**Background**

Small workshops, canteens and service counters want a machine to load parts, serve drinks and pack goods, but have no room for a fenced robot and no robot engineer. A purchasing group of regional integrators needs a six-axis collaborative robot arm that works beside people. Its members install it and repair it on the customer's premises.

**Goals**

- Carry 5 kg at 850 mm from the base's axis, with the load's centre on the tool axis and up to 50 mm from the tool face.
- Turn each joint at 180°/s, a full turn either way from its centre, so that programs need not unwind.
- Return to a taught point within ±0.2 mm.
- Notice contact with a person and stop (ISO 10218-1, ISO/TS 15066).
- Hold its load when power fails. The tool may sink 50 mm at most. A technician must be able to free any joint without power.
- Let a technician exchange a failed joint on site with hand tools.

**Constraints**

- 3,000 arms a year, at a production cost of at most €7,000 each without the control box.
- At most 22 kg, so that one person can lift it into place.
- IP54, indoors, without a fan.
- The existing control box supplies 48 V DC at up to 12 A and a serial bus, and cuts the supply at an emergency stop. Typical consumption is 200 W.
- The counter has a tapped steel plate: four M8 on a 132 mm circle, and two 8 mm locating pins on the same circle. The counter may not be cut open for cables.
- Tool face to ISO 9409-1-50-4-M6, with an eight-pin M8 socket giving 12 or 24 V at 0.6 A.
- Customers tie a 15 mm hose for their gripper along the outside.

The designer's answer:

**What the stretched arm asks of each axis**

1. **Worst pose.** The shoulder carries most with the arm level and wrist 1 turned so that the load lies farthest out. From wrist 1's axis that is √(95² + 132²) = 163 mm, so the load hangs 425 + 392 + 163 = 980 mm out: 5 × 9.81 × 0.98 = 48 Nm. The links add an estimated 55 Nm, so the shoulder must hold about 103 Nm without rest.

2. **Two joint sizes.** Six equal large joints would need one set of tools, but a large gear and motor weigh 2.05 kg against 0.54 kg for a small set. Three more large sets put 4.5 kg at about 0.8 m, or 36 Nm more on the shoulder, and take the arm past 22 kg. A third size would suit the elbow, but adds tooling. The cost aim settles it: three large and three small joints.

| Axis | Needed to hold | Joint rating, lasting / peak |
|---|---|---|
| Base | no gravity torque | 108 / 150 Nm |
| Shoulder | 103 Nm | 108 / 150 Nm |
| Elbow | about 45 Nm | 108 / 150 Nm |
| Wrist 1 | about 9.3 Nm | 11 / 28 Nm |
| Wrist 2 | about 7 Nm | 11 / 28 Nm |
| Wrist 3 | none with a centred load | 11 / 28 Nm |

**Turning without backlash**

3. **Gear.** A planetary gear with 3 arcminutes of play moves the tool 0.74 mm at 850 mm, which fails ±0.2 mm. We buy hollow strain wave gears, sizes 25 and 14, ratio 101. Their crossed roller bearings also carry the tilting load, on pitch circles of 86.5 and 51.5 mm. The bearing rating must be confirmed for the base joint.

4. **Motor.** Frameless 48 V motors sit behind the gears. With 70% left after gear and seals, the large one gives 1.6 × 101 × 0.7 = 113 Nm lasting and 163 Nm peak, the small one 12.7 and 32 Nm. At 180°/s they turn 30 × 101 = 3,030 rpm, below their 3,500 rpm.

5. **Position and contact.** An optical disc reads the motor. A 19-bit magnetic ring reads the output, one step being 0.01 mm at 850 mm. Motor current indicates contact force; torque sensors in six joints would strain the cost aim.

**Holding the load when the power goes**

6. **Pin and star wheel.** A spring-applied disc brake needs a coil that overcomes its whole clamping force. Here a pin springs into a four-armed star wheel, and its coil overcomes only 1.1 N, once the motor has eased the star off the pin, and holds on 1 W. The star slips between greased spacers under 700 N in a large joint and 160 N in a small one, so a catch does not break the gear. At the lowest friction a large brake slips at 2 × 0.05 × 700 N × 19.6 mm × 101 = 139 Nm, 1.3 times the shoulder's load. A shim sets each one.

7. **Price of that choice.** The motor may turn a quarter turn before the pin catches, which is 0.9° at the joint. Shoulder, elbow and wrist 1 together let the load of the stretched arm sink 26 mm, plus any slip. At the lowest friction the shoulder's share of 15 mm brings 15 × 103 / (139 − 103) = 43 mm of slip, and the elbow's and wrist 1's bring 4 and 3 mm, leaving out the gear's drag. A failure while the load moves down adds more, to be worked out. Each drive board needs a switch that shorts the motor's windings when unpowered, so that the arm sinks slowly, also when freed by hand; its braking and room must be worked out.

**Wires through joints that turn both ways**

8. **Hollow axes.** Outside loops snag on people, and slip rings add cost and wear. The wires run through a tube on each joint's axis and twist over at least 190 mm. A wire 4 mm off the axis needs only 1.7 mm more length for a full turn.

9. **Supply.** Two AWG20 wires a pole carry 12 A to the elbow, 6 A each. One a pole goes on behind a 5 A fuse, and AWG24 behind 3.5 A in the wrists. A twisted pair carries the bus. The base cable enters at the side through a grommet and saddle, and the base is closed underneath.

**A joint that a technician can exchange**

10. **Seam.** Ten hexagon screws stand ready in each port but the upper tube's two. Their heads pass keyholes in the next flange, a 10° twist locks them, and an open spanner up to 3 mm thick tightens them through the seam. Ten M4 of class A2-80 at 3 Nm give about 3.75 kN each; 37.5 kN × 0.15 × 50.5 mm = 284 Nm holds the joint's 150 Nm peak by friction. A catch at the brake's highest friction brings 277 Nm plus the gear's drag, which may slip the seam, so the shim must set a lower slip, to be worked out with the preload's spread. The upper tube has plain flanges with cap screws, as their heads lie outside the tube.

11. **Sloping lid.** The rim slopes 24°. It clears the port on one side and drops below the drive board on the other, so the brake's and encoder's plugs can be reached from the side.

**Links**

12. **Tubes.** Drawn 6063-T6 tubes need only sawing, facing, boring and drilling, where cast links would need two more large tools. At its bored end the 85 mm upper tube sees 150 Nm / 13,000 mm³ = 12 MPa; the 75 mm forearm tube sees 23 MPa at the same moment. Sleeves are glued and pinned in. Round tubes also take the customer's hose ties.

13. **Elbow bend.** A hollow quarter turn joins the elbow's output to the forearm.

**Making**

- Housings: 9,000 a year of each size justify die casting in A380. It asks for 1 to 1.5° of draft, ribs behind the screws and 0.5 mm of stock on machined faces.
- Elbow bend: its curved inside needs a sand core, so it is gravity die-cast in A356.
- Lids: PC-ABS, injection moulded, parted along the rim, with 4° of draft.
- Base, tool flange and motor end plates: turned 6061-T6. Output flanges: turned 7075-T6. Tube flanges and forearm fittings: turned from thick 6061-T6 tube.
- Rotor shafts and cable tubes: 42CrMo4 drawn tube, turned. Brake pins: the same steel, turned and hardened.
- Star wheels and slotted plates: stamped 301 spring steel. Carrier plates: blanked 5052-H32, then bored.
- Seals: die-cut foam gaskets, pressed NBR bands, turned PTFE slide rings.
- Drive boards: six-layer FR4. Encoder and tool boards: FR4.
- Brake springs: coiled from stainless steel 304.
- Bought: gears, motors, bearings, solenoids, encoder parts, seals and fasteners.

**Assembly and service**

1. Bond the stator into the housing. Fit the rotor with its bearings, the preload washer and the end plate.
2. From the other end fit gear, wave generator, seam rings and output flange with its cable tube.
3. Stack and shim the brake. Add encoder disc, pin, drive board, carrier plate, output encoder and slotted plate.
4. Tie the long harnesses into the tubes on the bench.
5. Join from the base outward, feeding the wires through each seam. Plug in, fit the lids, calibrate.
6. To exchange a joint, prop the arm beyond it, take off the lids, unplug the wires and cut their ties, roll back the seam bands, take out the locking screws, loosen the seam screws and twist. At the upper tube the cap screws come right out.

**Check against the brief**

- 5 kg at 850 mm: not shown. Wrist 1 needs 9.3 of its 11 Nm, but the shoulder 103 of 108 Nm, which leaves 5% on an estimate. The links' share must be worked out from their masses, and the base bearing's rating confirmed; above 108 Nm the shoulder needs lighter links or a larger gear.
- 180°/s: met for each joint without load. Under full load it is to be tested, as the motors' back voltage at 3,030 rpm already takes 0.16 × 317 × √(2/3) = 41 V of the 48 V. Lifting 103 Nm at that speed takes 103 × 3.14 / 0.7 = 462 W, before electrical losses, of the supply's 576 W, so the control box must plan combined moves within 12 A. Beside people the 180°/s is missed, as the cap of 0.25 m/s leaves the stretched arm's shoulder 0.25 / 0.98 = 0.26 rad/s, or 15°/s. The buyer must say whether that is fast enough.
- Full turn either way: missed at the elbow. Wrist 2 runs only 27 mm beside the upper arm's plane, so the links meet before 180°. The counter limits the shoulder. Will this do for the buyer, as joints that stop short of 180° never have to unwind? The other joints have the wiring for it, whose life is to be tested; an outside hose needs its own slack.
- ±0.2 mm: to be tested.
- Contact with people: missed at full speed, as at 0.98 × 3.14 = 3.1 m/s the load alone brings ½ × 5 × 3.1² = 24 J, far more than ISO/TS 15066 allows. Wherever people can reach the arm, the drives must therefore cap the speed of its every point at 0.25 m/s, where the load and half the arm's 18.4 kg bring ½ × 14.2 × 0.25² = 0.44 J. This costs cycle time, as 850 mm then takes 3.4 s. The contact force at that speed is to be tested, and the cap comes down if it is too high. Noticing contact by motor current is to be tested too. The reliability that ISO 10218-1 asks of the stop and the cap is to be worked out.
- Power failure: holding is met at 1.3 times the load, if the brake's friction stays at 0.05 or more; the 50 mm sink is missed, at 76 mm from rest by the sums in point 7. The winding switch must slow the fall enough to cut the slip, and the sink is then to be tested with shorted windings.
- Freeing a joint without power: met, by pressing the solenoid's button, but only with the lid off. Until the winding switch is in, the arm must be held up first, as it drops.
- Exchange on site: met with hand tools; calibration follows.
- Mass: met, 18.4 of 22 kg.
- IP54: to be tested. 200 W without a fan: to be tested.
- Counter: met, with four M8 and two 8 mm holes on 132 mm and the cable at the side. Tool face: met, with four M6 on 50 mm and a 63 mm spigot. Socket: met, with eight pins and 12 or 24 V at 0.6 A. Supply: 48 V is met; 12 A is not shown until the buyer confirms that the existing box can plan moves within it and absorb what braking returns.
- €7,000: not costed. Two joint sizes, shared castings, drawn tubes and sensing by current serve it.
- Weak spot: a catch at full speed puts an estimated 1,070 MPa on a large star's struts, and about 1,300 MPa on a small spot where its bore bears on the shaft, against a yield of about 1,350 MPa. The first joints need a catch test before release, as a broken star drops the arm. Thicker sheet wouldn't ease it, as the blow comes from the star's own mass and grows with it.

**Why the arm can't work beside people yet**

The model that follows still lacks the winding switch and the speed cap. This holds up its release, and so do the points still to be worked out and the tests of the star's catch, of noticing contact and of the contact force at the capped speed. The buyer must also answer on the full turn first, as a no would change the links, and on the capped speed and the control box.

design.py (build123d, millimetres) builds the pieces and their assembly, and ends with product, the parts list, where each made piece names the folder of its shop programs. Its other words: bodies: what moves as one, the first standing still; joins: how the copies of a body hold; joints: a tree, each at 0 in the pose drawn; stops: copies that meet at the end of a range; couples: gears, screws, belts and cables; followers: pushed along until they touch; springs: their two ends; cables: drawn only; order: each copy with the way it comes from, and how far; show: about six seconds of the product at work; stands: false if it is held, hung or bolted down; mounted: what a wall, door or bench holds; part_of: the larger machine; yearly: how many are made in a year; spec: the ratings, loads, sizes and flows of such a product; drives: what moves each axis; tools: tool points with their payload; harnesses: wires and cables with their ends, holds and runs, cut to length. Part 1 of 3:

FILE: design.py
"""Six-axis collaborative arm, 5 kg payload, 850 mm reach: three large and three small joint modules on two tubes."""

from collections import defaultdict
from functools import cache
from itertools import pairwise
from math import cos, radians, sin, tan
from types import SimpleNamespace as Sizes

from build123d import *


# ---- Axes
SHOULDER_HEIGHT = 89.2
SHOULDER_OFFSET = 135.85
UPPER_ARM = 425
FOREARM = 392.25
WRIST_OFFSET = 109.15
WRIST_PITCH = 94.65
TOOL_REACH = 82.3
FOREARM_OFFSET = WRIST_OFFSET - WRIST_PITCH

# ---- Pose
UPPER_ARM_LEAN = 2  # from upright toward -y
FOREARM_DROP = 32  # below level
CABLE_ANGLE = 119  # of the base's cable, from +x

# ---- Fits, threads, castings
PLAY, SEAM_PLAY = 0.04, 0.1  # come off the shaft
SLIP, JOURNAL_PRESS, DOWEL_PRESS = 0.02, 0.01, 0.02  # seats of bought bearings and pins
GEAR_PLAY = 0.02  # an H7 bore on the gear's h7 pilot
LIP_GRIP, SEAL_PRESS, RING_STRETCH = 0.35, 0.2, 0.015  # rubber is drawn as moulded, not as fitted
GROOVE_WIDTH, GROOVE_DEPTH = 1.35, 0.75  # in cords: an O-ring is squeezed by 25% and fills 78% of its groove
LEAD = 0.4  # lead-in chamfer
EDGE_BREAK = 0.3  # on the lips' outer edges, which a hand meets
STOCK = 0.5  # on cast faces that are machined
BORE_STOCK = 0.3
BORE_DRAFT, DRAFT = 1, 1.5
PITCH = {2: 0.4, 2.5: 0.45, 3: 0.5, 4: 0.7, 6: 1, 8: 1.25}
CLEARANCE = {2: 2.2, 2.5: 2.9, 3: 3.4, 4: 4.5, 8: 8.5}
CAP_HEAD = {2: (3.8, 1.5), 3: (5.5, 2.5), 4: (7, 3), 8: (13, 6)}  # ISO 4762: across, key
BUTTON_HEAD = {2.5: (4.7, 1.4, 1.5), 3: (5.7, 1.65, 2)}  # ISO 7380: across, high, key

# ---- Seam: heights above the face on which a flange and a port meet
LIP_HEIGHT, LIP_WALL = 5, 1.5
COLLAR_FROM, COLLAR_TO = 5.2, 6.2
KEYHOLE_PLATE = 7
SLIDE_RING_TO = 8
SKIRT_FROM, SEAM_TO = 11, 13  # an open spanner 3 thick passes under the skirt
FLAT_RING_ROOM, FLAT_RING_WIDTH = SEAM_TO - SLIDE_RING_TO, 5.7
SEAM_STEP = 30
SEAM_ANGLES = [a for a in range(0, 360, SEAM_STEP) if a % 180]  # five screws on each side
TWIST = 10  # carries each washer off its keyhole's eye, onto both flanks of the slot
DOWEL, DOWEL_LENGTH, DOWEL_DEPTH, DOWEL_SLOT = 3, 8, 4, 3.1
ALIGN_SCREW, ALIGN_LENGTH, ALIGN_HEIGHT = 2.5, 6, 2.2

# ---- Joint modules: z runs from the output face to the lid, the port looks along +x
LARGE = Sizes(
    name="Large", radius=58, port=63, port_height=SHOULDER_OFFSET - 63, wall=2.5,
    rim=35.5, crown=67, crown_tilt=5, crown_radius=900, lid_edge=8, lid_wall=2.2,
    post_circle=50, post_angles=(45, 135, 225, 315), lid_posts=(12, 6, 6, 12),
    screw=4, seam_circle=50.5, seam_screw=16, spanner=7, keyhole=8.4, boss=7, boss_neck=2, channel=11,
    gear_size=25, gear=110, gear_circle=51, gear_screws=12, gear_screw=30,
    ring=90, ring_pilot=67, ring_circle=38.5, ring_screws=16, ring_screw=20, flange_seal=(68, 1), brim_seal=(90, 1.5),
    race_from=18, brim_from=38.7, web_from=42, race=86.5, roller=4, cup=61.2, ball=6.5,
    cam_hub=38, seal=48, nose=33, press=0.04, shaft_bore=29, bearing=(35, 47, 7), bearing_name="6807", hub=54,
    web_to=46, stator=85, air_gap=53, stack=20, end_turns=5.5, slots=18, poles=16, rotor_seat=38,
    plate_screws=(15, 105, 195, 285), clip=1.5, groove=33, spacer=45, pin_circle=45.5, pin_angle=160, disc=48, lines=400,
    star_hub=42, star_root=16, star_fillet=20, tube_press=0.05,
    tube=(18, 22), tube_bearing=(20, 27, 4), tube_bearing_name="F6704", board=53, carrier=26, frame=30, meander=-40, span=65,
    waves=4, brake_force=700, brake_strip=0.5, bearing_force=80, pad=(44, 14), pad_at=(0, -33), lobe=(52, 42), notch=47,
    plugs=((37, 9), (37, -9), (45, 15), (39, -20)), motor_plug=(0, 35.5), brake_plug=(-43, -4), encoder_plug=(-36, -13),
    grams=dict(flexspline=140, outer=495, inner=390, ring=235, cam=115, stator=520, rotor=150, bearing=15),
    rated=108, peak=150, motor_rated=1.6, motor_peak=2.3, fuse=5, motor_wire="AWG16 PTFE",
)
SMALL = Sizes(
    name="Small", radius=38, port=42, port_height=WRIST_PITCH - 42, wall=2.2,
    rim=24, crown=57, crown_tilt=1, crown_radius=500, lid_edge=10, lid_wall=2,
    post_circle=29.5, post_angles=(60, 180, 300), lid_posts=(6, 6, 6),
    screw=3, seam_circle=32, seam_screw=12, spanner=5.5, keyhole=6.6, boss=6.5, boss_neck=6.5, channel=9,
    gear_size=14, gear=70, gear_circle=32, gear_screws=8, gear_screw=22,
    ring=54, ring_pilot=37, ring_circle=22, ring_screws=8, ring_screw=16, flange_seal=(38, 0.6), brim_seal=(54, 1.5),
    race_from=15, brim_from=29, web_from=31.5, race=51.5, roller=2.8, cup=34.8, ball=4,
    cam_hub=20, seal=26, nose=16, press=0.03, shaft_bore=14, bearing=(17, 26, 5), bearing_name="6803", hub=32,
    web_to=35, stator=50, air_gap=30, stack=10, end_turns=3.5, slots=12, poles=10, rotor_seat=19,
    plate_screws=(22.5, 112.5, 247.5, 337.5), clip=1, groove=16.2, spacer=24, pin_circle=22, pin_angle=150, disc=27, lines=204,
    star_hub=24, star_root=4, star_fillet=3, tube_press=0.04,
    tube=(9, 13), tube_bearing=(12, 18, 4), tube_bearing_name="F6701", board=33.5, carrier=15, frame=19, meander=0, span=100,
    waves=3, brake_force=160, brake_strip=0.3, bearing_force=30, pad=(24, 9), pad_at=(-3, -21), lobe=(36, 27), notch=28.5,
    plugs=((24.5, 5.5), (24, -3), (24, 14), (22.5, -11.5)), motor_plug=(0, 23.2), brake_plug=(-11, 25), encoder_plug=(-26, -11),
    grams=dict(flexspline=45, outer=165, inner=100, ring=70, cam=30, stator=95, rotor=30, bearing=4),
    rated=11, peak=28, motor_rated=0.18, motor_peak=0.45, fuse=3.5, motor_wire="AWG24 PTFE",
)
MOTOR_CONSTANT, MOTOR_SPEED = 0.16, 3500  # Nm/A rms, and rpm at 48 V; gear and seals pass 70% of the torque
RIM_SLOPE = 24
GASKET, GASKET_ROOM, GASKET_WIDTH, LID_GAP = 3, 2, 3.2, 0.8
LID_DRAFT, BEAD, BEAD_HEIGHT, LID_POCKET, POCKET_BLEND, LID_FLOOR, LID_SCREW = 4, 1, 4, 7, 0.8, 2.4, 6
PANEL_WIDTH, PANEL_ANGLE, PANEL_BELOW, PANEL_RISE, LID_RIB = 17, 150, 20, 0.3, 1.2  # raised panel and rib on the wrist lids
RIB, PORT_WALL, CHANNEL_WIDTH, CORNER, WEB = 2, 2.5, 14, 1, 2.5
RING_FROM, PILOT, OUTPUT_SEAL, SHAFT_SEAL = 8, 1, 3, 4
TUBE_SEAT = RING_FROM + PILOT - SHAFT_SEAL
CAM_FROM, SPIGOT, SHOULDER, BEARING_ROOM, TUBE_FLOAT = 9.5, 1.5, 1.5, 1.2, 1
LEAD_NOTCH, LEAD_ANGLE, NOTCH_CORNER, PLATE_SCREW = 8, 90, 3, 12
STAR_ARMS, STAR_TIP, STAR_GAP, SHEET, STAR_ABOVE = 4, 2, 0.6, 1, 3
STAR_WEB, STAR_CORNER = 2.8, 2  # round the windows in the large star's arms
# With friction of 0.05 to 0.10 a large joint's brake slips at 139 to 277 Nm, a small one's at 17 to 34 Nm; the gear's own drag adds to that.
SPRING_TURNS, SPRING_ROOM, SETTING_SHIM = 4, 2.3, 0.5
GUIDE, GUIDE_LENGTH, GUIDE_DEPTH = 4, 12, 6  # the dowel on which the brake pin slides
PIN_STROKE, PIN_BORE, PIN_NECK, PIN_COLLAR = 2.2, 4.1, 5.8, 12
PIN_FOOT, PIN_COLLAR_TO, PIN_BORE_TO, PIN_TOP = 0.3, 2.4, 9.2, 10  # above the end plate
SOLENOID, SOLENOID_LENGTH, SOLENOID_NOSE, PLUNGER, PLUNGER_FROM, PLUNGER_LENGTH, PUSH_ROD, BUTTON = 12, 14, 8, 4.5, 19, 8, 2, 5
GUIDE_TO, NOSE_FROM = GUIDE_LENGTH - GUIDE_DEPTH, PIN_TOP + PIN_STROKE
SPRING_WIRE, SPRING_OUTER, SPRING_COILS, SPRING_FREE = 0.3, 3.7, 6, 7  # 0.5 N with the brake on, 1.1 N with it off, which a hot coil overcomes too
DISC_FROM, DISC_TO = 9.4, 12  # above the end plate
DISC_RIM = 2.5  # from the middle of the code track, which has 75 lines an inch, to the disc's edge
BOARD, CARRIER, FLEXURE, FLEXURE_BEND = 1.6, 3, 0.6, 0.4
POST_FLATS, POST_STUD, POST_HOLE, POST_PAD = 5.5, 6, CLEARANCE[3], 8.4
BOARD_POST, CARRIER_POST, FLEXURE_POST = 15, 6, 8
SOLENOID_TO = BOARD_POST + BOARD + SOLENOID_LENGTH
TIE_HOLE, TIE_BRIDGE, WRIST_PLUG = 3, 3, (36, 20.5)
FLEXURE_SLOT, FLEXURE_SLOTS = 1, 3
MOUNT, MOUNT_INSET = (16, 7, 4), 2  # cable tie mount on each slotted plate and in each tube's sleeve
MAGNET_RING, BEARING_FLANGE = 28, 0.8
SET_SCREW, SET_SCREW_HEIGHT, SET_SCREW_ANGLE, SET_SCREW_TIP = 3, 6.2, 110, 0.5
ZERO_NOTCH, ZERO_NOTCH_DEPTH = 1.5, 4.2
READ_HEAD, READ_HEAD_AT = (16, 9, 5.5), (0, -19)
HEAD_PEG, HEAD_PEGS = 2, [(-6, -22), (6, -22)]  # they set the air gap from the carrier plate
ENCODER_OUTLINE = [(-22, -8), (-22, -19), (-13, -29), (8, -29), (10, -20), (18, -16), (18, -8)]
ENCODER_SCREWS, ENCODER_PLUG = [(14, -13), (-12.5, -23.5)], (-18, -13.5)

for j in (LARGE, SMALL):
    j.recess = j.radius - LIP_WALL
    j.rim_plane = Plane(Pos(0, 0, j.port_height + j.rim) * Rot(0, -RIM_SLOPE, 0))
    j.rim_top = j.port_height + j.rim + j.radius * tan(radians(RIM_SLOPE))
    j.port_plane = Plane((j.port, 0, j.port_height), x_dir=(0, 0, 1), z_dir=(1, 0, 0))
    j.gear_angles = [(k + 0.5) * 360 / j.gear_screws for k in range(j.gear_screws)]
    j.ring_angles = [k * 360 / j.ring_screws for k in range(j.ring_screws)]
    j.gear_thread = j.race_from + j.gear_screw - j.web_from + 2 * PITCH[j.screw]
    j.seam_thread = j.seam_screw - KEYHOLE_PLATE - 0.5 + 2 * PITCH[j.screw]
    j.ring_seat = j.screw + 0.2
    j.amps = round(j.motor_peak / MOTOR_CONSTANT, 1)
    j.bearing_seat, j.tube_bearing_seat = j.bearing[1] + SLIP, j.tube_bearing[1] + SLIP
    j.stack_from = j.web_to + 1 + j.end_turns
    j.stack_to = j.stack_from + j.stack
    j.deck = j.stack_to + j.end_turns + 0.5 + SPIGOT
    j.deck_radius = j.radius - j.wall - 0.5
    j.plate_from = j.deck - SPIGOT
    j.plate_to = j.plate_from + j.bearing[2] + SHOULDER
    j.front_bearing, j.rear_bearing = j.web_to - j.bearing[2], j.plate_from - BEARING_ROOM
    j.plate_thread = PLATE_SCREW - (j.plate_to - j.deck) + 2 * PITCH[3]
    j.nose_to = j.race_from + 4
    j.star = j.plate_to + STAR_ABOVE
    j.clips = (j.star - SHEET - j.clip, j.star + 2 * SHEET + SPRING_ROOM + SETTING_SHIM)
    j.track = j.disc / 2 - DISC_RIM
    j.board_from = j.plate_to + BOARD_POST
    j.carrier_from = j.board_from + BOARD + CARRIER_POST
    j.carrier_to = j.carrier_from + CARRIER
    j.steady = j.carrier_to + BEARING_FLANGE - j.tube_bearing[2]
    j.flexure_from = j.carrier_to + FLEXURE_POST
    j.tube_to = j.flexure_from + FLEXURE

# ---- Base: four M8 on 132, two locating holes 8 H7
BASE, BASE_BOLTS, BASE_RIM, BASE_SHOULDER, BASE_DECK, PORT_TURN = 149, 132, 11, 62, 16, 105
BOLT_SEAT, SPOT_FACE, BASE_BLEND, CABLE_BOSS, BOSS_CORNER = 11.5, 15, 4, 60, 8
BASE_FLOOR = SHOULDER_HEIGHT - LARGE.port_height
BASE_BOLT = 30  # into a tapped steel plate in the counter
COUNTER = BASE_BOLT - BOLT_SEAT  # the face that the base is bolted to, above the tips of its bolts
BASE_ROOM, BASE_LEDGE, BASE_WELL, BASE_BOTTOM = 88, 10, 54, 2.5  # closed underneath
BOLT_ANGLES, LOCATING_ANGLES, LOCATING_HOLE, LOCATING_DEPTH = (45, 135, 225, 315), (90, 270), 8, 8
BASE_CABLE, CABLE_HEIGHT, CABLE_FLAT, GROMMET, GROMMET_DEPTH, GROMMET_PRESS = 8.5, 8, 28, 11, 12, 0.4
CABLE_SLOT, SADDLE_AT, SADDLE_SPAN, SADDLE_WIDTH, SADDLE_GRIP = 9, 38, 18, 7, 1.2
EARTH, EARTH_AT, EARTH_LUG, BASE_SCREW = 4, 35, 1, 6
EARTH_SCREWS = [(0, side * EARTH_AT) for side in (1, -1)]  # for the earth core and for the screen
SADDLE_SCREWS = [(SADDLE_AT, side * SADDLE_SPAN / 2) for side in (1, -1)]

# ---- Tubes and elbow bend
UPPER_TUBE, FOREARM_TUBE = 85, 75
UPPER_WALL, FOREARM_WALL, SLEEVE, SLEEVE_WALL, GLUE_GAP = 3, 2, 24, 3, 0.2
UPPER_BORE, FOREARM_BORE = 80, 71.8  # the tubes' ends are bored for their sleeves
TUBE_RING, TUBE_CORD, TUBE_RING_CHAMFER = 111, 1, 1.35  # O-ring in the corner of the port
TUBE_FLANGE, TUBE_FILLET, TUBE_NECK, TUBE_SCREW, TUBE_SINK = 8.5, 3, 12, 16, 0.5
FITTING_GROOVE_TO, FITTING_NECK, FITTING_BORE, FITTING_WALL = SKIRT_FROM, 56, 46, 4
FITTING_COLLAR = FITTING_GROOVE_TO + 0.5
FITTING_TO = FITTING_COLLAR + 1
FITTING_PINS, FITTING_PIN, FITTING_PIN_LENGTH = ((0, 10), (0, 17), (180, 6)), 3, 6  # angle, distance from the tube's end
UPPER_PINS = (180, 10), (180, 17)  # they set the elbow's axis parallel to the shoulder's
BEND_REACH, BEND_WALL = 60, 4
BEND_DEPTH = SHOULDER_OFFSET - FOREARM_OFFSET - LARGE.port_height
BEND_PORT = Plane((BEND_REACH, 0, -BEND_DEPTH), x_dir=(0, 0, -1), z_dir=(1, 0, 0))
BEND_BORES, BEND_FLANGES = (91, 55), (13, 9)
UPPER_LENGTH = UPPER_ARM - 2 * (LARGE.port + TUBE_NECK)
FOREARM_LENGTH = FOREARM - BEND_REACH - SMALL.port - 2 * FITTING_TO

# ---- Tool flange: ISO 9409-1-50-4-M6, with an eight-pin M8 socket (IEC 61076-2-104)
TOOL_FACE = SMALL.port_height - TOOL_REACH
TOOL_SPIGOT, TOOL_SPIGOT_HEIGHT, TOOL_RECESS, TOOL_RECESS_DEPTH, TOOL_EDGE = 63, 6.5, 31.5, 6, 3
TOOL_CIRCLE, TOOL_SCREW, TOOL_THREAD, TOOL_PIN, TOOL_PIN_DEPTH = 50, 6, 7.5, 6, 6.5
TOOL_ROOM, TOOL_LEDGE, TOOL_WELL, TOOL_FLOOR, TOOL_BOARD = 55, -15.5, 42, -18, 53
TOOL_BOARD_CIRCLE, TOOL_BOARD_ANGLES, TOOL_BOARD_THREAD = 23.5, (0, 110, 250), 4.5
TOOL_RELIEF, TOOL_RELIEF_CIRCLE, TOOL_BOSS_ANGLE = 8, 23.2, 17
TOOL_PLUGS = (13.5, 4.5), (17, -4.5), (2, -15)  # supply, bus and socket
TOOL_TIE_AT, PLUG_PEG, PLUG_PEGS = (-12, 2), 1.7, [(-2.54, 1.25), (-2.54, -1.25)]
TOOL_PINS = {"AI2": "white", "AI3": "brown", "DI1": "green", "DI0": "yellow", "+24V": "grey", "DO1": "pink", "DO0": "blue", "GND": "red"}
SOCKET, SOCKET_PITCH, SOCKET_HEIGHT, SOCKET_FLAT, SOCKET_POCKET, SOCKET_LENGTH = 8, 0.5, -10.5, 35.5, 14, 8

# ---- Hose tied along the tubes
HOSE, TIE_WIDTH, TIE = 15, 3.6, 1.2


# ==== Features


def C(size):
    return chamfer, size


def R(size):
    return fillet, size


def slope(depth, angle=DRAFT):
    return depth * tan(radians(angle))


def polar(radius, angle):
    return radius * cos(radians(angle)), radius * sin(radians(angle))


def around(radius, angles, z=0):
    return [Rot(0, 0, a) * Pos(radius, 0, z) for a in angles]


def radial(radius, angle, z):
    """A place on a round wall, with its z outward."""
    return Rot(0, 0, angle) * Pos(radius, 0, z) * Rot(0, 90, 0)


OVER = Rot(180, 0, 0)
FOOTED = (Align.CENTER, Align.CENTER, Align.MIN)
SUNK = (Align.CENTER, Align.CENTER, Align.MAX)
OUTWARD = (Align.MIN, Align.CENTER)


def section(*corners):
    """Half section of a round piece. A corner is (radius, z), with C(chamfer) or R(fillet) as a third."""
    with BuildSketch(Plane.XZ) as half:
        Polygon(*[corner[:2] for corner in corners], align=None)
        for r, z, (treat, size) in (corner for corner in corners if len(corner) == 3):
            treat(half.vertices().sort_by_distance((r, z, 0))[0], size)
    return half.sketch


def band(bore, outside, z0, z1):
    """Half section of a plain ring."""
    return section((bore / 2, z0), (outside / 2, z0), (outside / 2, z1), (bore / 2, z1))


def drill(places, d, depth):
    with Locations(*places):
        Cylinder(d / 2, depth, align=SUNK, mode=Mode.SUBTRACT)


def tap(places, d, depth):
    """Blind threads, drilled two pitches deeper."""
    drill(places, d, depth)
    drill(places, d - PITCH[d], depth + 2 * PITCH[d])


def port_holes(j, plane=Plane.XY):
    """Ten seam threads, the alignment pin's seat and the alignment screw's hole in the lip."""
    at = plane.location
    tap([at * p for p in around(j.seam_circle, SEAM_ANGLES)], j.screw, j.seam_thread)
    drill([at * Pos(-j.seam_circle, 0)], DOWEL - DOWEL_PRESS, DOWEL_DEPTH)
    drill([at * Pos(-j.seam_circle, 0)], DOWEL - 0.2, DOWEL_DEPTH + 0.6)
    drill([at * radial(j.radius + 1, 0, ALIGN_HEIGHT)], CLEARANCE[ALIGN_SCREW], LIP_WALL + 2)


def port_face(j, plane=Plane.XY):
    """Machines the lip and floor of a cast port."""
    cut = section((0, 0), (j.recess, 0), (j.recess, LIP_HEIGHT - LEAD), (j.recess + LEAD, LIP_HEIGHT),
                  (j.radius - EDGE_BREAK, LIP_HEIGHT), (j.radius + 1, LIP_HEIGHT - EDGE_BREAK - 1), (j.radius + 1, LIP_HEIGHT + 2), (0, LIP_HEIGHT + 2))
    revolve(plane.location * cut, Axis(plane.origin, plane.z_dir), mode=Mode.SUBTRACT)
    port_holes(j, plane)


def spigot(j):
    """Corners of the spigot, collar and ring seat that every keyhole flange has."""
    r = j.recess - SEAM_PLAY / 2
    return (r, 0, C(LEAD)), (r, COLLAR_FROM), (j.radius, COLLAR_FROM), (j.radius, COLLAR_TO), (r, COLLAR_TO), (r, KEYHOLE_PLATE)


def keyholes(j):
    """Ten keyholes, the slot in which the alignment pin ends the twist, and the alignment screw's thread."""
    with BuildSketch() as slots:
        for angle, width in [*((a, CLEARANCE[j.screw]) for a in SEAM_ANGLES), (180, DOWEL_SLOT)]:
            start, end = Vector(polar(j.seam_circle, angle)), Vector(polar(j.seam_circle, angle + TWIST))
            SlotCenterPoint((start + end) / 2, end, width)
        with Locations(*around(j.seam_circle, [a + TWIST for a in SEAM_ANGLES])):
            Circle(j.keyhole / 2)
    extrude(slots.sketch, KEYHOLE_PLATE, mode=Mode.SUBTRACT)
    tap([radial(j.recess, 0, ALIGN_HEIGHT)], ALIGN_SCREW, ALIGN_LENGTH)


# ==== Joint housing


@cache
def housing_skin(size):
    """The outside as cast: barrel and port of one diameter, swept into each other."""
    j = SIZES[size]
    sweep_radius = j.port_height - SEAM_TO
    with BuildPart() as skin:
        with BuildSketch(Plane.XY.offset(SEAM_TO)):
            Circle(j.radius)
            Rectangle(j.radius, 2 * j.radius, align=OUTWARD, mode=Mode.SUBTRACT)
        extrude(amount=2 * sweep_radius)
        for side in (1, -1):
            z = j.port_height + side * sweep_radius
            with BuildSketch(Plane.XY.offset(z)):
                Circle(j.radius)
                Rectangle(j.radius, 2 * j.radius, align=OUTWARD, mode=Mode.INTERSECT)
            revolve(axis=Axis((sweep_radius, 0, z), (0, -side, 0)), revolution_arc=90)
        with BuildSketch(Plane.XZ.shift_origin((0, 0, j.port_height))):
            Rectangle(sweep_radius, 2 * sweep_radius, align=OUTWARD)
            with Locations((sweep_radius, sweep_radius), (sweep_radius, -sweep_radius)):
                Circle(sweep_radius, mode=Mode.SUBTRACT)
        extrude(amount=j.radius, both=True)
        ends = ((j.port_plane.offset(sweep_radius - j.port), j.port + LIP_HEIGHT + STOCK - sweep_radius),
                (Plane.XY.offset(SEAM_TO), SKIRT_FROM - STOCK - SEAM_TO), (Plane.XY.offset(j.port_height + sweep_radius), 10))
        for plane, length in ends:
            with BuildSketch(plane):
                Circle(j.radius)
            extrude(amount=length)
        split(bisect_by=j.rim_plane.offset(STOCK), keep=Keep.BOTTOM)
    return skin.part


def gear_room(j):
    """As cast, from the output side: the gear's bore and the bearing hub."""
    mouth, floor, hub = SKIRT_FROM - STOCK, j.web_from - STOCK, j.front_bearing - SHOULDER - STOCK
    r, eye = j.gear / 2 - BORE_STOCK, j.bearing[1] / 2 - SHOULDER - STOCK
    with BuildPart() as room:
        revolve(section((0, mouth), (r, mouth), (r - slope(floor - mouth, BORE_DRAFT), floor, R(0.6)), (j.hub / 2, floor),
                        (j.hub / 2 - slope(floor - hub, 5), hub), (eye, hub), (eye - 0.2, j.front_bearing + STOCK), (0, j.front_bearing + STOCK)))
    return room.part


def motor_room(j):
    """As cast, from the lid side: board room, stator bore, bearing seat, and pockets between the screw ribs."""
    top, deck, step = j.rim_top + 2, j.deck + STOCK, j.stack_from + STOCK
    r, bore, seat = j.radius - j.wall, j.stator / 2 - BORE_STOCK, j.bearing[1] / 2 - BORE_STOCK
    well, floor = j.stator / 2 - 1, j.front_bearing + STOCK
    with BuildPart() as room:
        revolve(section((0, floor), (seat - 0.2, floor), (seat, j.web_to), (well - 0.2, j.web_to, R(1)), (well, step),
                        (bore - slope(deck - step, BORE_DRAFT), step), (bore, deck), (r - slope(top - deck, BORE_DRAFT), deck), (r, top), (0, top)))
        with BuildSketch(Plane.XY.offset(deck)) as pockets:
            Circle(j.deck_radius - 0.7)
            Circle(j.stator / 2 + 2.5, mode=Mode.SUBTRACT)
            with Locations(*around(0, j.gear_angles)):
                Rectangle(j.radius, j.screw + 2.5, align=OUTWARD, mode=Mode.SUBTRACT)
            fillet(pockets.vertices(), 2)
        extrude([-face for face in pockets.sketch.faces()], deck - j.web_from - WEB, taper=BORE_DRAFT)
    return room.part


def port_room(j):
    """As cast, from the port: pockets between the radial ribs, and the wire channel that opens into the barrel."""
    mouth, inside = j.port_plane.offset(STOCK), j.radius - PORT_WALL
    with BuildPart() as room:
        with BuildSketch(mouth) as pockets:
            Circle(inside)
            Circle(j.channel + RIB, mode=Mode.SUBTRACT)
            Polygon((0, 0), polar(2 * j.radius, -SEAM_STEP), polar(2 * j.radius, SEAM_STEP), align=None, mode=Mode.SUBTRACT)
            Rectangle(j.radius, CHANNEL_WIDTH + 2 * RIB, align=OUTWARD, mode=Mode.SUBTRACT)
            with Locations(*around(0, [*SEAM_ANGLES, 180])):
                Rectangle(j.radius, RIB, align=OUTWARD, mode=Mode.SUBTRACT)
            with Locations(*around(j.seam_circle, [*SEAM_ANGLES, 180])):
                Circle(j.boss / 2, mode=Mode.SUBTRACT)
                Polygon((0, -j.boss / 2), (5.5, -j.boss_neck / 2), (5.5, j.boss_neck / 2), (0, j.boss / 2), align=None, mode=Mode.SUBTRACT)
            tips = [pocket.vertices().sort_by_distance((0, 0, 0))[0] for pocket in pockets.faces()]
            fillet([v for v in pockets.vertices() if v in tips or min(abs(Vector(v).length - r) for r in (inside, j.channel + RIB)) < 0.01], CORNER)
        extrude([-face for face in pockets.sketch.faces()], 0.75 * j.port, taper=BORE_DRAFT)
        Cylinder(j.radius - 0.3, 2 * j.rim_top, mode=Mode.SUBTRACT)
        with BuildSketch(mouth) as channel:
            Circle(j.channel)
            Rectangle(inside - 2, CHANNEL_WIDTH, align=OUTWARD)
            fillet(channel.vertices().group_by(Axis.X)[-1], 3)
        extrude(-channel.sketch.face(), j.port - j.deck_radius + 5, taper=DRAFT)
        with BuildSketch(mouth) as flanks:
            Circle(inside)
            Polygon((0, 0), polar(2 * j.radius, -SEAM_STEP), polar(2 * j.radius, SEAM_STEP), align=None, mode=Mode.INTERSECT)
            Rectangle(j.radius, CHANNEL_WIDTH + 2 * RIB, align=OUTWARD, mode=Mode.SUBTRACT)
            with Locations(*around(0, (-SEAM_STEP, SEAM_STEP))):
                Rectangle(j.radius, j.boss, align=OUTWARD, mode=Mode.SUBTRACT)
            fillet(flanks.vertices(), CORNER)
        extrude([-face for face in flanks.sketch.faces()], j.port + STOCK - j.radius + 1, taper=DRAFT)
        with Locations(mouth):
            Cone(j.recess - BORE_STOCK - 0.3, j.recess - BORE_STOCK, LIP_HEIGHT, align=FOOTED)
    return room.part


def housing_casting(j):
    skin, rooms = housing_skin(j.name), (gear_room(j), motor_room(j), port_room(j))
    with BuildPart() as casting:
        add(skin)
        for room in rooms:
            add(room, mode=Mode.SUBTRACT)
    return casting.part


def housing(j):
    casting = housing_casting(j)
    gear, stator, seat = (j.gear + GEAR_PLAY) / 2, j.stator / 2, j.bearing_seat / 2
    with BuildPart() as part:
        add(casting)
        split(bisect_by=j.rim_plane, keep=Keep.BOTTOM)
        # Output end: skirt for the flat ring, the gear's pilot and its seat
        revolve(section((j.hub / 2, 0), (j.radius + 1, 0), (j.radius + 1, SEAM_TO), (j.recess, SEAM_TO), (j.recess, SKIRT_FROM),
                        (gear + LEAD, SKIRT_FROM), (gear, SKIRT_FROM + LEAD), (gear, j.web_from), (j.hub / 2, j.web_from)), mode=Mode.SUBTRACT)
        tap([p * OVER for p in around(j.gear_circle, j.gear_angles, j.web_from)], j.screw, j.gear_thread)
        # Lid end: bearing seat, stator bore and the end plate's deck
        revolve(section((0, 0), (seat - SHOULDER, 0), (seat - SHOULDER, j.front_bearing), (seat, j.front_bearing), (seat, j.web_to - LEAD),
                        (seat + LEAD, j.web_to), (seat + LEAD, j.stack_from), (stator, j.stack_from), (stator, j.deck - LEAD), (stator + LEAD, j.deck),
                        (j.deck_radius, j.deck), (j.deck_radius, j.rim_top), (0, j.rim_top)), mode=Mode.SUBTRACT)
        tap(around(j.gear_circle, j.plate_screws, j.deck), 3, j.plate_thread)
        with Locations(*around(stator + 1, [LEAD_ANGLE], j.deck)):
            Box(8, LEAD_NOTCH, j.deck - j.stack_to, align=SUNK, mode=Mode.SUBTRACT)
        port_face(j, j.port_plane)
    return part.part


# ==== Lid and seam rings


def lid_plane(j, rise=0):
    return j.rim_plane.offset(LID_GAP + rise)


def lid_cone(j, grow, draft):
    """A drafted wall that meets the sloping rim at the housing's radius plus grow."""
    r, rim = j.radius + grow, j.port_height + j.rim + LID_GAP
    with BuildPart() as cone:
        with Locations((slope(slope(r, RIM_SLOPE), draft), 0, rim)):
            Cone(r + slope(50, draft), r - slope(50, draft), 100)
    return cone.part


def lid_dome(j, inset):
    """The lid's outside, or with inset its inside: a drafted wall under a low, tilted crown."""
    cone, reach = lid_cone(j, -inset, LID_DRAFT), j.radius + 20
    top = Pos(0, 0, j.port_height + j.crown - inset) * Rot(0, -j.crown_tilt, 0)
    with BuildPart() as dome:
        with BuildSketch(Plane(top * Plane.XZ.location)):
            with BuildLine():
                crown = Bezier((0, 0), (reach / 2, 0), (reach, -reach**2 / 2 / j.crown_radius))
                Polyline(crown @ 1, ((crown @ 1).X, -100), (0, -100), (0, 0))
            make_face()
        revolve(axis=Axis(top))
        add(cone, mode=Mode.INTERSECT)
        fillet(dome.edges().filter_by(GeomType.BSPLINE), j.lid_edge - inset)
    return dome.part


def lid_seats(j):
    return [Rot(0, 0, a) * Pos(j.post_circle, 0, j.tube_to + post + LID_FLOOR) for a, post in zip(j.post_angles, j.lid_posts)]


def lid_pockets(j, width, sink, blend=0):
    """Screw pockets that open toward the edge."""
    for seat in lid_seats(j):
        with BuildSketch(Plane(seat * Pos(8, 0, 16 - sink))) as mouth:
            SlotCenterToCenter(16, width + 2 * slope(16, 3))
        extrude(-mouth.sketch.face(), 16, taper=3, mode=Mode.SUBTRACT)
        if blend:
            fillet(edges(Select.NEW), blend)


def lid_outside(j):
    dome, bead, panel = lid_dome(j, 0), lid_cone(j, BEAD, DRAFT), lid_cone(j, PANEL_RISE, LID_DRAFT)
    with BuildPart() as outside:
        add(bead)
        split(bisect_by=lid_plane(j, -1))
        split(bisect_by=lid_plane(j, BEAD_HEIGHT), keep=Keep.BOTTOM)
        fillet(outside.faces().sort_by(Axis.Z)[-1].edges(), 0.8)
        if j is SMALL:
            with BuildPart():
                with Locations(*around(j.radius, [PANEL_ANGLE], j.port_height + j.crown - PANEL_BELOW)):
                    Box(12, PANEL_WIDTH, 40, align=SUNK)
                with Locations((-j.radius, 0, j.port_height + j.crown - j.lid_edge)):
                    Box(12, LID_RIB, 50, align=SUNK)
                add(panel, mode=Mode.INTERSECT)
        add(dome)
        split(bisect_by=lid_plane(j))
        lid_pockets(j, LID_POCKET, 0, POCKET_BLEND)
        drill(lid_seats(j), CLEARANCE[3], LID_FLOOR)
    return outside.part


def lid_room(j):
    """The inside, with the gasket's rebate."""
    dome, rebate = lid_dome(j, j.lid_wall), lid_cone(j, 0.1, DRAFT)
    with BuildPart() as room:
        add(rebate)
        split(bisect_by=lid_plane(j, -1))
        split(bisect_by=j.rim_plane.offset(GASKET_ROOM), keep=Keep.BOTTOM)
        add(dome)
        lid_pockets(j, LID_POCKET + 3, LID_FLOOR)
    return room.part


def lid(j):
    outside, room = lid_outside(j), lid_room(j)
    with BuildPart() as part:
        add(outside)
        add(room, mode=Mode.SUBTRACT)
    return part.part


def gasket(j):
    with BuildPart() as part:
        with BuildSketch():
            for r, mode in ((j.radius, Mode.ADD), (j.radius - GASKET_WIDTH, Mode.SUBTRACT)):
                Ellipse(r / cos(radians(RIM_SLOPE)), r, mode=mode)
        extrude(amount=GASKET)
    return part.part


def turned(half):
    with BuildPart() as part:
        revolve(half)
    return part.part


def slide_ring_section(j):
    return band(2 * j.recess + 0.2, 2 * j.radius, 0, SLIDE_RING_TO - COLLAR_TO)


def slide_ring(j):
    return turned(slide_ring_section(j))


def flat_ring(j):
    return turned(band(2 * j.recess * (1 - RING_STRETCH), 2 * j.radius, 0, FLAT_RING_WIDTH))


# ==== Turned and stamped pieces of a joint


def output_flange_section(j, stock=0):
    top, seat = RING_FROM + PILOT, j.tube_bearing[0] / 2 - stock
    pilot = (j.ring_pilot - PLAY) / 2
    return section((seat, 0), *spigot(j), (j.ring / 2, KEYHOLE_PLATE), (j.ring / 2, RING_FROM), (pilot, RING_FROM), (pilot, top, C(0.3)),
                   (j.seal / 2, top, C(LEAD)), (j.seal / 2, TUBE_SEAT), (seat, TUBE_SEAT, C(0.2)))


def output_flange(j):
    with BuildPart() as part:
        revolve(output_flange_section(j))
        screws = [p * OVER for p in around(j.ring_circle, j.ring_angles)]
        drill(screws, CLEARANCE[j.screw], RING_FROM)
        drill(screws, 2 * j.screw, j.ring_seat)
        keyholes(j)
    return part.part


def cable_tube_section(j, stock=0):
    (bore, outside), shoulder = (d / 2 for d in j.tube), j.steady - TUBE_FLOAT
    nose, seat = ((j.tube_bearing[0] + fit) / 2 + stock for fit in (j.tube_press, -SLIP))
    return section((bore, 0, C(LEAD)), (nose, 0, C(0.3)), (nose, TUBE_SEAT), (outside, TUBE_SEAT),
                   (outside, shoulder), (seat, shoulder), (seat, j.tube_to, C(0.3)), (bore, j.tube_to, C(LEAD)))


def cable_tube(j):
    """The cone point of the magnet ring's set screw finds the notch again after every repair, at whatever height the ring stands."""
    with BuildPart() as part:
        revolve(cable_tube_section(j))
        with Locations(*around(j.tube[0] / 2, [SET_SCREW_ANGLE], j.tube_to)):
            Box(j.tube[0], ZERO_NOTCH, ZERO_NOTCH_DEPTH, align=SUNK, mode=Mode.SUBTRACT)
    return part.part


def rotor_shaft_section(j, stock=0):
    bore, nose, journal, seat = j.shaft_bore / 2, (j.nose + j.press) / 2 + stock, (j.bearing[0] + JOURNAL_PRESS) / 2 + stock, j.rotor_seat / 2
    collar, end = j.stack_from - 0.5, j.plate_to + DISC_TO - 0.6
    return section((bore, CAM_FROM), (nose, CAM_FROM, C(LEAD)), (nose, j.nose_to), (journal, j.nose_to, C(0.2)), (journal, j.web_to),
                   (seat, j.web_to), (seat, collar - 2), (seat + 1, collar - 2), (seat + 1, collar), (seat, collar),
                   (seat, j.rear_bearing, C(0.3)), (journal, j.rear_bearing), (journal, end, C(LEAD)), (bore, end))


def clip_grooves(j):
    """DIN 471 grooves, from and to: the wave spring holds each clip against the far flank."""
    return (j.clips[0], j.clips[0] + j.clip + 0.1), (j.clips[1] - 0.1, j.clips[1] + j.clip)


def rotor_shaft(j):
    with BuildPart() as part:
        revolve(rotor_shaft_section(j))
        for z0, z1 in clip_grooves(j):
            revolve(band(j.groove, j.rotor_seat, z0, z1), mode=Mode.SUBTRACT)
    return part.part


def wire_notches(j):
    """Edge notches for the wires from the port and for the motor's leads."""
    with BuildSketch() as notches:
        for angle, width in ((0, CHANNEL_WIDTH), (LEAD_ANGLE, LEAD_NOTCH)):
            with Locations(*around(j.notch, [angle])):
                RectangleRounded(20, width, NOTCH_CORNER, align=OUTWARD)
    return notches.sketch


def end_plate_section(j):
    seat, pilot, rim = j.bearing_seat / 2, (j.stator - PLAY) / 2, j.deck_radius - 0.4
    return section((seat, j.plate_from, C(LEAD)), (pilot, j.plate_from, C(0.3)), (pilot, j.deck), (rim, j.deck), (rim, j.plate_to, C(0.3)),
                   (seat - SHOULDER, j.plate_to), (seat - SHOULDER, j.plate_to - SHOULDER), (seat, j.plate_to - SHOULDER))


def end_plate(j):
    through = j.plate_to - j.plate_from
    with BuildPart() as part:
        revolve(end_plate_section(j))
        drill(around(j.gear_circle, j.plate_screws, j.plate_to), CLEARANCE[3], through)
        drill(around(j.post_circle, j.post_angles, j.plate_to), 3, through)  # M3
        guide = around(j.pin_circle, [j.pin_angle], j.plate_to)
        drill(guide, GUIDE - DOWEL_PRESS, GUIDE_DEPTH)
        drill(guide, GUIDE - 0.2, through)
        extrude(wire_notches(j), j.plate_to, mode=Mode.SUBTRACT)
    return part.part


def star_wheel(j):
    """Its tapered arms and slim ring, of strip in temper +C1500 (EN 10151), are the spring that takes the blow when the pin catches it at speed."""
    bore, hub, tip = j.bearing[0] / 2 + 0.1, j.star_hub / 2, j.pin_circle - PIN_NECK / 2 - STAR_GAP
    foot = STAR_TIP + (j.star_root - STAR_TIP) * tip / (tip - hub)
    arm = (0, -foot / 2), (tip, -STAR_TIP / 2), (tip, STAR_TIP / 2), (0, foot / 2)
    with BuildPart() as part:
        with BuildSketch() as star:
            Circle(hub)
            with PolarLocations(0, STAR_ARMS):
                Polygon(*arm, align=None)
            fillet([v for v in star.vertices() if Vector(v).length < tip], j.star_fillet)
            fillet([v for v in star.vertices() if Vector(v).length > tip], 0.6)
            Circle(bore, mode=Mode.SUBTRACT)
            if j is LARGE:  # a window makes each long arm two struts, which spread the blow over the ring
                with BuildSketch(mode=Mode.PRIVATE) as window:
                    Polygon(*arm, align=None)
                    offset(amount=-STAR_WEB, mode=Mode.REPLACE)
                    Circle(bore + STAR_WEB, mode=Mode.SUBTRACT)
                    fillet([v for v in window.vertices() if abs(v.Y) > STAR_TIP or v.X > hub], STAR_CORNER)
                with PolarLocations(0, STAR_ARMS):
                    add(window.sketch, mode=Mode.SUBTRACT)
        extrude(amount=SHEET)
    return part.part


def brake_pin_section():
    """A cap that slides on its dowel alone. The collar's upper edge is square, so that an arm can't throw it back."""
    return section((PIN_BORE / 2, PIN_FOOT), (PIN_COLLAR / 2, PIN_FOOT), (PIN_COLLAR / 2, PIN_COLLAR_TO), (PIN_NECK / 2, PIN_COLLAR_TO),
                   (PIN_NECK / 2, PIN_TOP, C(0.3)), (0, PIN_TOP), (0, PIN_BORE_TO), (PIN_BORE / 2, PIN_BORE_TO))


def make_brake_pin():
    return turned(brake_pin_section())


def make_brake_spring():
    return turned(band(SPRING_OUTER - 2 * SPRING_WIRE, SPRING_OUTER, 0, PIN_BORE_TO - GUIDE_TO))


def carrier_plate(j):
    """Holds the cable tube's bearing and the encoder board, and cools the power stage."""
    with BuildPart() as part:
        with BuildSketch():
            Circle(j.carrier)
            RectangleRounded(*j.lobe, 6, align=(Align.CENTER, Align.MAX))
            with Locations(*around(j.post_circle / 2, j.post_angles)):
                SlotCenterToCenter(j.post_circle, POST_PAD)
            offset(amount=2)
            offset(amount=-2, mode=Mode.REPLACE)
            Circle(j.tube_bearing_seat / 2, mode=Mode.SUBTRACT)
            with Locations(*around(j.post_circle, j.post_angles)):
                Circle(POST_HOLE / 2, mode=Mode.SUBTRACT)
            with Locations(*ENCODER_SCREWS):
                Circle(1, mode=Mode.SUBTRACT)  # M2
            with Locations(*HEAD_PEGS):
                Circle(HEAD_PEG / 2, mode=Mode.SUBTRACT)
        extrude(amount=CARRIER)
    return part.part


def mount_seat(j):
    """Where the tie mount lies along the slotted plate's frame."""
    return Rot(0, 0, j.meander) * Pos(0, j.frame - MOUNT_INSET)


def slotted_plate(j):
    """Its two meanders press the middle ring on the magnet ring's hub with about 2.5 N (large) or 3.5 N (small), under contact grease, and so drain static past the bearings."""
    eye = j.tube_bearing[0] / 2 + 0.5
    hub, rim = eye + 2, j.frame - 3
    step = (rim - hub - FLEXURE_SLOT) / (FLEXURE_SLOTS - 1)
    with BuildPart() as part:
        with BuildSketch():
            Circle(j.frame)
            with Locations(*around(j.post_circle / 2, j.post_angles)):
                SlotCenterToCenter(j.post_circle, POST_PAD - 2)
            with Locations(mount_seat(j)):
                RectangleRounded(MOUNT[0] + 2, MOUNT[1], 1)
            with BuildSketch(mode=Mode.SUBTRACT):  # windows between the meanders, which leave the encoder's plug free
                for side in (j.meander + 90, j.meander + 270):
                    Polygon((0, 0), *(polar(2 * rim, side + way * (90 - j.span / 2)) for way in (-1, 1)), align=None)
                Circle(rim, mode=Mode.INTERSECT)
                Circle(hub, mode=Mode.SUBTRACT)
                with Locations(mount_seat(j)):
                    Rectangle(2 * rim, MOUNT[1], mode=Mode.SUBTRACT)
            with Locations(Rot(0, 0, j.meander / 2) * Pos(0, -rim - 2)):  # the frame is open beside the read head
                Rectangle(READ_HEAD[0] - 6, 10, mode=Mode.SUBTRACT)
            for k in range(FLEXURE_SLOTS):
                r, way = hub + FLEXURE_SLOT / 2 + k * step, (-1) ** k
                for side in (j.meander, j.meander + 180):
                    with BuildLine(mode=Mode.PRIVATE) as path:
                        CenterArc((0, 0), r, side - way * (j.span / 2 + 5), way * (j.span - 10))
                    SlotArc(path.edge(), FLEXURE_SLOT, mode=Mode.SUBTRACT)
            Circle(eye, mode=Mode.SUBTRACT)
            with Locations(*around(j.post_circle, j.post_angles)):
                Circle(POST_HOLE / 2, mode=Mode.SUBTRACT)
        extrude(amount=FLEXURE)
    return part.part


# ==== Boards


def tool_tie_holes():
    return [(TOOL_TIE_AT[0], TOOL_TIE_AT[1] + side * (TIE_BRIDGE + TIE_HOLE) / 2) for side in (1, -1)]


def drive_board(j):
    with BuildPart() as part:
        with BuildSketch():
            Circle(j.board)
            add(wire_notches(j), mode=Mode.SUBTRACT)
            Circle(j.tube[1] / 2 + 1, mode=Mode.SUBTRACT)
            with Locations(*around(j.post_circle, j.post_angles)):
                Circle(POST_HOLE / 2, mode=Mode.SUBTRACT)
            with Locations(polar(j.pin_circle, j.pin_angle)):
                Circle(SOLENOID_NOSE / 2 + 0.1, mode=Mode.SUBTRACT)
        extrude(amount=BOARD)
    return part.part


def make_encoder_board():
    with BuildPart() as part:
        with BuildSketch():
            Polygon(*ENCODER_OUTLINE, align=None)
            Circle(MAGNET_RING / 2 + 0.6, mode=Mode.SUBTRACT)
            with Locations(*ENCODER_SCREWS, *HEAD_PEGS):
                Circle(CLEARANCE[2] / 2, mode=Mode.SUBTRACT)
        extrude(amount=BOARD)
    return part.part


def make_tool_board():
    with BuildPart() as part:
        with BuildSketch():
            Circle(TOOL_BOARD / 2)
            with Locations(*around(TOOL_BOARD_CIRCLE, TOOL_BOARD_ANGLES)):
                Circle(CLEARANCE[2] / 2, mode=Mode.SUBTRACT)
            with Locations(*tool_tie_holes()):
                Circle(TIE_HOLE / 2, mode=Mode.SUBTRACT)
            with Locations(TOOL_PLUGS[0]), Locations(*PLUG_PEGS):
                Circle(PLUG_PEG / 2, mode=Mode.SUBTRACT)
        extrude(amount=BOARD)
    return part.part


# ==== Base, tubes, elbow bend and tool flange


def base_section():
    j, top = LARGE, BASE_FLOOR + LIP_HEIGHT
    return section((0, 0), (BASE / 2, 0, C(0.5)), (BASE / 2, BASE_RIM, R(2)),
                   (BASE_SHOULDER, BASE_DECK), (j.radius, BASE_DECK), (j.radius, top, C(EDGE_BREAK)), (j.recess, top, C(LEAD)), (j.recess, BASE_FLOOR),
                   (BASE_ROOM / 2, BASE_FLOOR, C(0.5)), (BASE_ROOM / 2, BASE_LEDGE), (BASE_WELL / 2, BASE_LEDGE, C(1)), (BASE_WELL / 2, BASE_BOTTOM), (0, BASE_BOTTOM))


def bolt_ledge():
    """What is milled away round the collar: all of the slope but the boss over the cable, with a blend at the foot."""
    with BuildPart() as ledge:
        with BuildSketch(Plane.XY.offset(BOLT_SEAT)) as plan:
            Circle(BASE)
            Circle(LARGE.radius, mode=Mode.SUBTRACT)
            Rectangle(2 * BASE, CABLE_BOSS, align=OUTWARD, mode=Mode.SUBTRACT)
            fillet(plan.vertices().sort_by_distance((0, 0, 0))[:2], BOSS_CORNER)
        extrude(amount=BASE_DECK)
        fillet(ledge.edges().group_by(Axis.Z)[0], BASE_BLEND)
    return ledge.part


BASE_PORT = Plane.XY.offset(BASE_FLOOR).rotated((0, 0, PORT_TURN))


def make_base():
    ledge = bolt_ledge()
    with BuildPart() as part:
        revolve(base_section())
        port_holes(LARGE, BASE_PORT)
        add(ledge, mode=Mode.SUBTRACT)
        drill(around(BASE_BOLTS / 2, BOLT_ANGLES, BASE_DECK), SPOT_FACE, BASE_DECK - BOLT_SEAT)
        drill(around(BASE_BOLTS / 2, BOLT_ANGLES, BOLT_SEAT), CLEARANCE[8], BOLT_SEAT)
        locating = [p * OVER for p in around(BASE_BOLTS / 2, LOCATING_ANGLES)]
        drill(locating, LOCATING_HOLE, LOCATING_DEPTH)
        drill(locating, LOCATING_HOLE - 0.2, LOCATING_DEPTH + 0.6)
        # Cable entry: a flat, the grommet's seat, and the bed on which the saddle grips the cable
        with BuildSketch():
            with Locations((BASE_SHOULDER, 0)):
                Rectangle(30, CABLE_FLAT, align=OUTWARD)
        extrude(amount=BASE_DECK, mode=Mode.SUBTRACT)
        entry = [radial(BASE_SHOULDER, 0, CABLE_HEIGHT)]
        drill(entry, GROMMET, GROMMET_DEPTH + 0.5)
        drill(entry, CABLE_SLOT, BASE_SHOULDER - BASE_WELL / 2 + 1)
        with BuildSketch(Plane.XY.offset(CABLE_HEIGHT)):
            SlotOverall(BASE_ROOM - 2, CABLE_SLOT)
            Rectangle(BASE_ROOM, BASE_ROOM, align=OUTWARD, mode=Mode.INTERSECT)
        extrude(amount=BASE_LEDGE, mode=Mode.SUBTRACT)
        tap([Pos(*p, BASE_LEDGE) for p in SADDLE_SCREWS], 3, BASE_SCREW)
        tap([Pos(*p, BASE_LEDGE) for p in EARTH_SCREWS], EARTH, BASE_SCREW + 0.2)
    return part.part


def tube_flange_section():
    j, sleeve = LARGE, (UPPER_BORE - GLUE_GAP) / 2
    bore, top = sleeve - SLEEVE_WALL, TUBE_NECK + SLEEVE
    return section((bore, 0, C(1)), (j.recess - SEAM_PLAY / 2, 0, C(TUBE_RING_CHAMFER)), *spigot(j)[1:3], (j.radius, TUBE_FLANGE, C(0.8)),
                   (UPPER_TUBE / 2, TUBE_FLANGE, R(TUBE_FILLET)), (UPPER_TUBE / 2, TUBE_NECK), (sleeve, TUBE_NECK), (sleeve, top, C(1)), (bore, top, C(0.5)))


def make_tube_flange():
    j = LARGE
    with BuildPart() as part:
        revolve(tube_flange_section())
        screws = around(j.seam_circle, SEAM_ANGLES, TUBE_FLANGE)
        drill(screws, CLEARANCE[j.screw], TUBE_FLANGE)
        drill(screws, 2 * j.screw, TUBE_SINK)
        drill([Pos(-j.seam_circle, 0) * OVER], DOWEL_SLOT, DOWEL_LENGTH - DOWEL_DEPTH + 1)
        tap([radial(j.recess, 0, ALIGN_HEIGHT)], ALIGN_SCREW, ALIGN_LENGTH)
        drill(flange_pins(TUBE_NECK), FITTING_PIN, FITTING_PIN_LENGTH + 1)
    return part.part

def flange_pins(z=0):
    return [radial(UPPER_TUBE / 2, angle, z + distance) for angle, distance in UPPER_PINS]


def fitting_pins(z=0):
    return [radial(FOREARM_TUBE / 2, angle, z + distance) for angle, distance in FITTING_PINS]


def at_both_ends(pins, length):
    return [end * pin for end in (Pos(), Pos(0, 0, length) * OVER) for pin in pins]


def arm_tube_section(outside, wall, bore, length):
    seat, inside, depth = bore / 2, outside / 2 - wall, SLEEVE + 1
    return section((seat, 0, C(0.3)), (outside / 2, 0), (outside / 2, length), (seat, length, C(0.3)),
                   (seat, length - depth), (inside, length - depth), (inside, depth), (seat, depth))


def arm_tube(outside, wall, bore, length, pins):
    with BuildPart() as part:
        revolve(arm_tube_section(outside, wall, bore, length))
        drill(at_both_ends(pins, length), FITTING_PIN, 2 * wall)
    return part.part


def make_upper_tube():
    return arm_tube(UPPER_TUBE, UPPER_WALL, UPPER_BORE, UPPER_LENGTH, flange_pins())


def make_forearm_tube():
    return arm_tube(FOREARM_TUBE, FOREARM_WALL, FOREARM_BORE, FOREARM_LENGTH, fitting_pins())


def forearm_fitting_section():
    j, sleeve, top = SMALL, (FOREARM_BORE - GLUE_GAP) / 2, FITTING_TO + SLEEVE
    seat, bore = j.recess - SEAM_PLAY / 2, sleeve - FITTING_WALL
    return section((FITTING_BORE / 2, 0, C(1)), *spigot(j), (FITTING_NECK / 2, KEYHOLE_PLATE), (FITTING_NECK / 2, FITTING_GROOVE_TO),
                   (seat, FITTING_GROOVE_TO), (seat, FITTING_COLLAR), (FOREARM_TUBE / 2, FITTING_COLLAR), (FOREARM_TUBE / 2, FITTING_TO),
                   (sleeve, FITTING_TO), (sleeve, top, C(1)), (bore, top, C(0.5)), (bore, FITTING_TO + 3, R(1)), (FITTING_BORE / 2, FITTING_TO + 3, C(1)))


def make_forearm_fitting():
    with BuildPart() as part:
        revolve(forearm_fitting_section())
        keyholes(SMALL)
        drill(fitting_pins(FITTING_TO), FITTING_PIN, FITTING_PIN_LENGTH + 1)
    return part.part


def bend_body(inset):
    """A quarter turn that narrows from the large seam to the small one."""
    with BuildPart() as body:
        for angle in range(0, 91, 15):
            c, s = polar(1, angle)
            outer, inner = (Vector(BEND_REACH - (BEND_REACH + side * LARGE.radius) * c, 0, -(BEND_DEPTH + side * SMALL.radius) * s) for side in (1, -1))
            across = inner - outer
            with BuildSketch(Plane((outer + inner) / 2, x_dir=across, z_dir=across.cross(Vector(0, 1, 0)))):
                Circle(across.length / 2 - inset)
        loft()
    return body.part


def bend_skin(stock):
    body = bend_body(0)
    with BuildPart() as skin:
        add(body)
        for j, plane in ((LARGE, Plane.XY), (SMALL, BEND_PORT)):
            with Locations(plane):
                Cylinder(j.radius, LIP_HEIGHT + stock, align=FOOTED)
    return skin.part


def bend_room():
    """The cored inside, which leaves a screw flange at each end."""
    body = bend_body(BEND_WALL)
    with BuildPart() as room:
        add(body)
        with Locations(Plane.XY):
            Cylinder(2 * LARGE.radius, 2 * BEND_FLANGES[0], mode=Mode.SUBTRACT)
        with Locations(BEND_PORT):
            Cylinder(2 * LARGE.radius, 2 * BEND_FLANGES[1], mode=Mode.SUBTRACT)
        fillet(room.faces().filter_by(GeomType.PLANE).edges(), 2)
        for plane, bore, flange in zip((Plane.XY, BEND_PORT), BEND_BORES, BEND_FLANGES):
            with Locations(plane.offset(-flange - 1)):
                Cylinder(bore / 2, flange + 1 + 2 * LIP_HEIGHT, align=FOOTED)
    return room.part


def make_elbow_bend():
    skin, room = bend_skin(STOCK), bend_room()
    with BuildPart() as part:
        add(skin)
        add(room, mode=Mode.SUBTRACT)
        port_face(LARGE, Plane.XY.rotated((0, 0, 90)))
        port_face(SMALL, BEND_PORT)
    return part.part


def tool_flange_section():
    j, step, recess = SMALL, TOOL_FACE + TOOL_SPIGOT_HEIGHT, TOOL_FACE + TOOL_RECESS_DEPTH
    return section((0, recess), (TOOL_RECESS / 2, recess), (TOOL_RECESS / 2, TOOL_FACE, C(0.5)), (TOOL_SPIGOT / 2, TOOL_FACE, C(1)),
                   (TOOL_SPIGOT / 2, step), (j.radius, step, R(TOOL_EDGE)), (j.radius, LIP_HEIGHT, C(EDGE_BREAK)), (j.recess, LIP_HEIGHT, C(LEAD)), (j.recess, 0),
                   (TOOL_ROOM / 2, 0, C(LEAD)), (TOOL_ROOM / 2, TOOL_LEDGE), (TOOL_WELL / 2, TOOL_LEDGE), (TOOL_WELL / 2, TOOL_FLOOR), (0, TOOL_FLOOR))


def tool_reliefs():
    """From and to which angles the ledge is cut away: the board lies on three bosses, with air under all its solder joints."""
    return [(a + TOOL_BOSS_ANGLE, b - TOOL_BOSS_ANGLE) for a, b in zip(TOOL_BOARD_ANGLES, (*TOOL_BOARD_ANGLES[1:], 360))]


def make_tool_flange():
    socket = radial(SOCKET_FLAT, 180, SOCKET_HEIGHT)
    with BuildPart() as part:
        revolve(tool_flange_section())
        port_holes(SMALL)
        with BuildSketch(Plane.XY.offset(TOOL_FLOOR)):
            for first, last in tool_reliefs():
                with BuildLine(mode=Mode.PRIVATE) as path:
                    CenterArc((0, 0), TOOL_RELIEF_CIRCLE, first, last - first)
                SlotArc(path.edge(), TOOL_RELIEF)
        extrude(amount=TOOL_LEDGE - TOOL_FLOOR, mode=Mode.SUBTRACT)
        tap([p * OVER for p in around(TOOL_CIRCLE / 2, BOLT_ANGLES, TOOL_FACE)], TOOL_SCREW, TOOL_THREAD)
        pin = [Pos(-TOOL_CIRCLE / 2, 0, TOOL_FACE) * OVER]
        drill(pin, TOOL_PIN, TOOL_PIN_DEPTH)
        drill(pin, TOOL_PIN - 0.2, TOOL_PIN_DEPTH + 0.6)
        tap(around(TOOL_BOARD_CIRCLE, TOOL_BOARD_ANGLES, TOOL_LEDGE), 2, TOOL_BOARD_THREAD)
        with BuildSketch(Plane(socket)):
            Rectangle(SOCKET_POCKET, SMALL.radius)
        extrude(amount=5, mode=Mode.SUBTRACT)
        drill([socket], SOCKET, SOCKET_LENGTH + 2)  # M8 x 0.5
    return part.part


# ==== Bought: strain wave gear with its crossed roller bearing


def seal_groove(bore, cord, face, way):
    revolve(band(bore, bore + 2 * GROOVE_WIDTH * cord, *sorted((face, face + way * GROOVE_DEPTH * cord))), mode=Mode.SUBTRACT)


def flexspline(j):
    cup, brim, skin = j.cup / 2, j.race / 2 + 0.25, j.brim_from + 1
    with BuildPart() as part:
        revolve(section((cup, CAM_FROM), (cup + 0.8, CAM_FROM), (cup + 0.8, j.race_from), (cup + 0.5, j.race_from + 1), (cup + 0.5, skin), (brim, skin),
                        (brim, j.brim_from), (j.gear / 2, j.brim_from), (j.gear / 2, j.web_from, C(LEAD)), (brim, j.web_from),
                        (brim, skin + 0.5), (cup, skin + 0.5)))
        seal_groove(*j.brim_seal, j.web_from, -1)
        drill(around(j.gear_circle, j.gear_angles, j.web_from), j.screw + 0.5, j.web_from)
    return part.part


def outer_race(j):
    pitch, middle, lip = j.race / 2, j.brim_from - j.roller - 2.5, j.race_from + OUTPUT_SEAL
    with BuildPart() as part:
        revolve(section((pitch + 3, j.race_from), (j.gear / 2, j.race_from, C(0.2)), (j.gear / 2, j.brim_from), (pitch + 0.25, j.brim_from),
                        (pitch + 0.25, middle + j.roller - 0.2), (pitch + j.roller + 0.05, middle), (pitch + 0.25, middle - j.roller + 0.2),
                        (pitch + 0.25, lip), (pitch + 3, lip)))
        drill(around(j.gear_circle, j.gear_angles, j.web_from), j.screw + 0.5, j.web_from)
    return part.part


def inner_race(j):
    pitch, middle, bore = j.race / 2, j.brim_from - j.roller - 2.5, j.cup / 2 + 2
    with BuildPart() as part:
        revolve(section((bore, j.race_from), (pitch - 0.25, j.race_from), (pitch - 0.25, middle - j.roller - 0.25), (pitch + j.roller, middle),
                        (pitch - 0.25, middle + j.roller + 0.25), (pitch - 0.25, j.brim_from - 0.5), (bore, j.brim_from - 0.5)))
        drill([p * OVER for p in around(j.ring_circle, j.ring_angles, j.race_from)], j.screw, 2 * j.screw)
    return part.part
